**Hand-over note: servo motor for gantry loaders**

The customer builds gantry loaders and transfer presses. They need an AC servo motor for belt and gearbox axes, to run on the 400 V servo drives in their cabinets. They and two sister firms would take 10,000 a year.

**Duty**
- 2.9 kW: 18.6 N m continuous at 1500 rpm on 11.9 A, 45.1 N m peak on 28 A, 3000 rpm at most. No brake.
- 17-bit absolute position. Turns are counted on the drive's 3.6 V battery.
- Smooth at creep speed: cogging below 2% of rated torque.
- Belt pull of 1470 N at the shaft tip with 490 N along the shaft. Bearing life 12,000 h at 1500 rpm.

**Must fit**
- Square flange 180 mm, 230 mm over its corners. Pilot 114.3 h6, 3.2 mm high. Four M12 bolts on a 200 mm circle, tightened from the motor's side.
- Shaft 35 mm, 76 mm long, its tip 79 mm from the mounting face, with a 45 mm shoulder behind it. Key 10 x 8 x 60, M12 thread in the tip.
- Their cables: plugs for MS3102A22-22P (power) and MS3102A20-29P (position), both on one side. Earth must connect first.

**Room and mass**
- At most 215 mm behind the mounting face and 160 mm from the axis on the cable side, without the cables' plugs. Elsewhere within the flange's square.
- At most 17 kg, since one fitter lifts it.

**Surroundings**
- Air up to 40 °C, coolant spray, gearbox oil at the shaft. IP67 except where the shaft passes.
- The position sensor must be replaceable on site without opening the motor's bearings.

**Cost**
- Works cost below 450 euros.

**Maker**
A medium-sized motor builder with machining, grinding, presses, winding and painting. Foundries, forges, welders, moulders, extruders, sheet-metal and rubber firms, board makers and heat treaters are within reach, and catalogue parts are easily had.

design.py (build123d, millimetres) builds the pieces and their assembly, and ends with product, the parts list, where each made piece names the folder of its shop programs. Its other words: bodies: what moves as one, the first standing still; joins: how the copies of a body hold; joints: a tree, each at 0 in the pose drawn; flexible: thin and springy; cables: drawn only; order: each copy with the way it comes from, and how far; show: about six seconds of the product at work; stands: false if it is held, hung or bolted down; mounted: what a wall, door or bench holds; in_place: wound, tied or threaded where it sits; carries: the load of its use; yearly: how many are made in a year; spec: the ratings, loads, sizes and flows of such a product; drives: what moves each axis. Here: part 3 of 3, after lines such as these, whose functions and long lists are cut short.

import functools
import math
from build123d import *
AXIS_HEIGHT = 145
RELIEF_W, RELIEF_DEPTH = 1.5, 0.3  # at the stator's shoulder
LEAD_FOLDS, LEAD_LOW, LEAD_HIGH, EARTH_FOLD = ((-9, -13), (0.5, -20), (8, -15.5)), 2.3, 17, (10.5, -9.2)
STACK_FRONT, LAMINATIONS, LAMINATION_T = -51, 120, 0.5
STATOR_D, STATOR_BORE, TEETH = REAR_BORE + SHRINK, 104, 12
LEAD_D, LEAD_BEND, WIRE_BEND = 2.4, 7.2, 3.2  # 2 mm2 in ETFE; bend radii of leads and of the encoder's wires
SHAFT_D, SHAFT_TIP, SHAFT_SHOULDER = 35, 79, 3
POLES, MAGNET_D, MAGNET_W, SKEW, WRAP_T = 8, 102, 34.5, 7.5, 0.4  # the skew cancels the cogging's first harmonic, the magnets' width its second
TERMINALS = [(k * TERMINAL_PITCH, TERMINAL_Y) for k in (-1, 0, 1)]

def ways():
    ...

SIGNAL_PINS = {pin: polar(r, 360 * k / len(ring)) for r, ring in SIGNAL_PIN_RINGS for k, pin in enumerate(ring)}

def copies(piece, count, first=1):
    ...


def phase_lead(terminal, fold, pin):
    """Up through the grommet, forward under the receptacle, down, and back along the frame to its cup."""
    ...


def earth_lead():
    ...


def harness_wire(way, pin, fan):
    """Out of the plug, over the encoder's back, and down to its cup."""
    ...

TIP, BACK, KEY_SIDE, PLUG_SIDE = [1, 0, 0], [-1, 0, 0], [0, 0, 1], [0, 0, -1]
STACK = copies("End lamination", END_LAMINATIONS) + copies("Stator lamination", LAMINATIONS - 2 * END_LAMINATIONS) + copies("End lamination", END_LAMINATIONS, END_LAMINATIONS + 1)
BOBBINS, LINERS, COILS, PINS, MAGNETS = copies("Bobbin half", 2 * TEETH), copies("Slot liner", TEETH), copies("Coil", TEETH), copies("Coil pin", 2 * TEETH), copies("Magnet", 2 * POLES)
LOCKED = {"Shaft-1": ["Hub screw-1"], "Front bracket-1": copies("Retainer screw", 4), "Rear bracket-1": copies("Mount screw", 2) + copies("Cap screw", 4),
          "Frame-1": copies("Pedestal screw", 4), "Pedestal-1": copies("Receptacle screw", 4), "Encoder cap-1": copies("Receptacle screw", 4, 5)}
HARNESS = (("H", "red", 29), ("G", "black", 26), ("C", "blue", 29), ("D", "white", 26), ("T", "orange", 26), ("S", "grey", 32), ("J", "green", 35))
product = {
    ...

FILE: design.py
    "joins": [
        *[[a, b, "glue"] for a, b in zip(STACK, STACK[1:])],  # bonding varnish
        *[[sheet, "Frame-1", "press"] for sheet in STACK[round(RELIEF_W / LAMINATION_T):]],  # shrunk into the heated frame
        *[[pin, BOBBINS[TEETH + k // 2], "press"] for k, pin in enumerate(PINS)],  # knurled; drawn plain
        *[[pin, COILS[-(k // 2)], "solder"] for k, pin in enumerate(PINS)],
        *[[name, "Connection ring-1", "solder"] for name in PINS + copies("Lead terminal", 3)],
        *[[name, "Encapsulation-1", "glue"] for name in ("Frame-1", "Connection ring-1", *COILS)],  # the resin is cast round them
        *[[name, "Frame-1", "press"] for name in (*copies("Dowel", 2), "Stack pin-1", "Lead grommet-1")],
        *[[name, "Front bracket-1", "press"] for name in ("Oil seal-1", "Front bearing outer ring-1")],
        *[[name, "Shaft-1", "press"] for name in ("Rotor core-1", "Front bearing inner ring-1", "Rear bearing inner ring-1")],
        *[[name, "Rotor core-1", "glue"] for name in ("Magnet cage-1", *MAGNETS, *copies("Balance putty", 2))],
        *[["Magnet wrap-1", name, "glue"] for name in MAGNETS],
        *[["Shipping band-1", name, "tie"] for name in ("Shaft-1", "Output key-1")],  # for shipping only: at work the driven hub holds the key in
        ["Harness plug-1", "Harness socket-1", "press"],
        *[[f"{name} dust cap-1", f"{name} receptacle-1", "press"] for name in ("Power", "Signal")],  # they come off before the cables go on
        *[[screw, host, "glue"] for host, screws in LOCKED.items() for screw in screws],  # medium thread locker, which a hand tool undoes
        ["Voltage label-1", "Pedestal-1", "glue"],
        ["Rating plate-1", "Frame-1", "glue"],
    ],
    "joints": [{"name": "shaft", "type": "hinge", "on": "housing", "moves": "rotor", "at": [0, 0, AXIS_HEIGHT], "axis": TIP}],
    "drives": [{"joint": "shaft", "by": ["Coil-1", "Magnet-1"], "rated": 18.6, "peak": 45.1, "speed": 18000, "brake": False}],
    # Motor rail: three phases of the 400 V class from the servo drive in the cabinet, 11.9 A rated, 28 A peak. Power receptacle pins A, B, C (46 A), leads of 2 mm2 in ETFE (30 A),
    #   connection ring, coil pins, four coils in parallel on each phase, star point on the ring. Pin D is bonded to the shell by its strap, and to the frame by the earth lead and its own screw.
    # Encoder rail: 5 V, 100 mA at most from the drive. Signal receptacle pins H and G, harness ways 1 and 2.
    # Turn counter: 3.6 V, 100 uA at most from the drive's battery. Pins T and S, ways 5 and 6.
    # Position: RS-485 pair from the encoder to the drive. Ways 3 and 4, pins C and D. Way 7 takes the shield to pin J. The magnets' angle is written into the encoder at the final test.
    # This version has no brake and no fan. Fuses, overload protection, stop button and contactor are the drive's, in the cabinet.
    "cables": [
        *[{"d": LEAD_D, "finish": f"{colour} plastic", "through": phase_lead(terminal, fold, pin)}  # U, W and V
          for terminal, fold, pin, colour in zip(TERMINALS, LEAD_FOLDS, "ACB", ("red", "blue", "white"))],
        {"d": LEAD_D, "finish": "#7fb52a plastic", "through": earth_lead()},
        *[{"d": 1, "finish": f"{colour} plastic", "through": harness_wire(way, pin, fan)} for way, (pin, colour, fan) in zip(ways(), HARNESS)],
    ],
    "order": [
        {"group": "rotor", "steps": [
            {"put": ["Shaft-1"]},
            {"put": ["Core key-1"], "from": KEY_SIDE, "travel": 20},
            {"put": ["Rotor core-1"], "from": BACK, "travel": 110},
            {"put": ["Magnet cage-1"], "from": BACK, "travel": 100},
            {"put": MAGNETS[:POLES], "from": TIP, "travel": 170},
            {"put": MAGNETS[POLES:], "from": BACK, "travel": 80},
            {"put": ["Magnet wrap-1"], "in_place": "wound"},
            {"put": ["Balance putty-1"], "from": TIP, "travel": 150},
            {"put": ["Balance putty-2"], "from": BACK, "travel": 65},
            {"put": ["Rear bearing inner ring-1", "Rear bearing outer ring-1", "Rear bearing balls-1"], "from": BACK, "travel": 45},
            {"put": ["Rear circlip-1"], "from": BACK, "travel": 35}]},
        {"group": "wound stack", "steps": [
            {"put": [STACK[0]]},
            *[{"put": [sheet], "from": BACK, "travel": 5} for sheet in STACK[1:]],
            {"put": BOBBINS[:TEETH], "from": TIP, "travel": 10},
            {"put": LINERS, "from": BACK, "travel": 70},
            {"put": BOBBINS[TEETH:], "from": BACK, "travel": 10},
            {"put": PINS, "from": BACK, "travel": 15},
            {"put": COILS, "in_place": "wound"},
            {"group": "ring", "steps": [{"put": ["Connection ring-1"]}, {"put": copies("Lead terminal", 3), "from": BACK, "travel": 10}]},
            {"put": ["@ring"], "from": BACK, "travel": 15}]},
        {"group": "stator", "steps": [
            {"put": ["Frame-1"]},
            {"put": ["@wound stack"], "from": BACK, "travel": 100},
            {"put": ["Stack pin-1", "Lead grommet-1"], "from": PLUG_SIDE, "travel": 20},
            {"put": ["Encapsulation-1"], "in_place": "poured"},
            {"put": ["Dowel-1"], "from": TIP, "travel": 15},
            {"put": ["Dowel-2"], "from": BACK, "travel": 15}]},
        {"group": "rear end", "steps": [
            {"put": ["Rear bracket-1"]},
            {"put": ["Rear O-ring-1"], "from": TIP, "travel": 25},
            {"put": ["Wave washer-1"], "from": TIP, "travel": 30},
            {"put": ["Bearing O-ring-1"], "from": TIP, "travel": 20}]},
        {"group": "cap", "steps": [
            {"put": ["Encoder cap-1"]},
            {"put": ["Signal gasket-1"], "from": PLUG_SIDE, "travel": 10},
            {"put": ["Signal receptacle-1", "Signal insert-1", *copies("Signal pin", len(SIGNAL_PINS))], "from": PLUG_SIDE, "travel": 25},
            {"put": copies("Receptacle screw", 4, 5), "from": PLUG_SIDE, "travel": 35}]},
        {"put": ["Front bracket-1"]},
        {"put": ["Front bearing inner ring-1", "Front bearing outer ring-1", "Front bearing balls-1"], "from": BACK, "travel": 30},  # into the warmed bracket
        {"put": ["Bearing retainer-1"], "from": BACK, "travel": 15},
        {"put": copies("Retainer screw", 4), "from": BACK, "travel": 20},
        {"put": ["Front O-ring-1"], "from": BACK, "travel": 20},
        {"put": ["@rotor"], "from": BACK, "travel": 125},  # a sleeve through the seal's seat backs the inner ring
        {"put": ["Front circlip-1"], "from": TIP, "travel": 95},
        {"put": ["@stator"], "from": BACK, "travel": 150},
        {"put": ["@rear end"], "from": BACK, "travel": 50},
        {"put": copies("Main spring washer", 4), "from": BACK, "travel": 15},
        {"put": copies("Main screw", 4), "from": BACK, "travel": 155},
        {"put": ["Oil seal-1"], "from": TIP, "travel": 90},
        {"put": ["Earth lug-1"], "from": PLUG_SIDE, "travel": 15},
        {"put": ["Earth spring washer-1"], "from": PLUG_SIDE, "travel": 15},
        {"put": ["Earth screw-1"], "from": PLUG_SIDE, "travel": 20},
        {"group": "pedestal", "steps": [{"put": ["Pedestal-1"]}, {"put": ["Pedestal O-ring-1"], "from": KEY_SIDE, "travel": 10}]},
        {"put": ["@pedestal"], "from": PLUG_SIDE, "travel": 20},
        {"put": copies("Pedestal screw", 4), "from": PLUG_SIDE, "travel": 40},
        {"put": ["Power gasket-1"], "from": PLUG_SIDE, "travel": 10},
        {"put": ["Power receptacle-1", "Power insert-1", *copies("Power pin", 3), "Earth pin-1"], "from": PLUG_SIDE, "travel": 25},
        {"put": copies("Receptacle screw", 4), "from": PLUG_SIDE, "travel": 35},
        {"put": ["Encoder-1", "Encoder hub-1", "Encoder mount-1", "Harness socket-1"], "from": BACK, "travel": 25},
        {"put": ["Hub screw-1"], "from": BACK, "travel": 35},
        {"put": copies("Mount screw", 2), "from": BACK, "travel": 40},
        {"put": ["Cap O-ring-1"], "from": BACK, "travel": 40},
        {"put": ["Harness plug-1"], "from": KEY_SIDE, "travel": 15},
        {"put": ["@cap"], "from": BACK, "travel": 40},
        {"put": copies("Cap screw", 4), "from": BACK, "travel": 60},
        {"put": ["Voltage label-1"], "from": [0, -1, 0], "travel": 70},
        {"put": ["Rating plate-1", "Power dust cap-1", "Signal dust cap-1"], "from": PLUG_SIDE, "travel": 60},
        {"put": ["Output key-1"], "from": KEY_SIDE, "travel": 20},
        {"put": ["Shipping band-1"], "in_place": "wound"},
    ],
    "show": [{"move": {"shaft": 90}, "seconds": 0.7}, {"move": {"shaft": 180}, "seconds": 0.7}, {"move": {"shaft": -180}, "seconds": 1.3},
             {"move": {"shaft": 1080}, "seconds": 2.3, "steady": True}, {"move": {"shaft": 720}, "seconds": 1}],
    "stands": False,
    "mounted": ["Front bracket-1"],
    "carries": [{"on": ["Shaft-1"], "newtons": 1470}],
    "spec": {
        "size": [271, 180, None], "grams": 14000, "volts": 400, "watts": 2900, "ip": 67,
        "mates": [["Front bracket-1", "PCD 200"], ["Shaft-1", "M12"]],
        "loads": [{"on": "Shaft-1", "newtons": 1470, "way": PLUG_SIDE, "at": [SHAFT_TIP, 0, AXIS_HEIGHT]}, {"on": "Shaft-1", "newtons": 490, "way": BACK, "at": [SHAFT_TIP, 0, AXIS_HEIGHT]},
                  {"joint": "shaft", "newton_metres": 45.1}],
    },
}
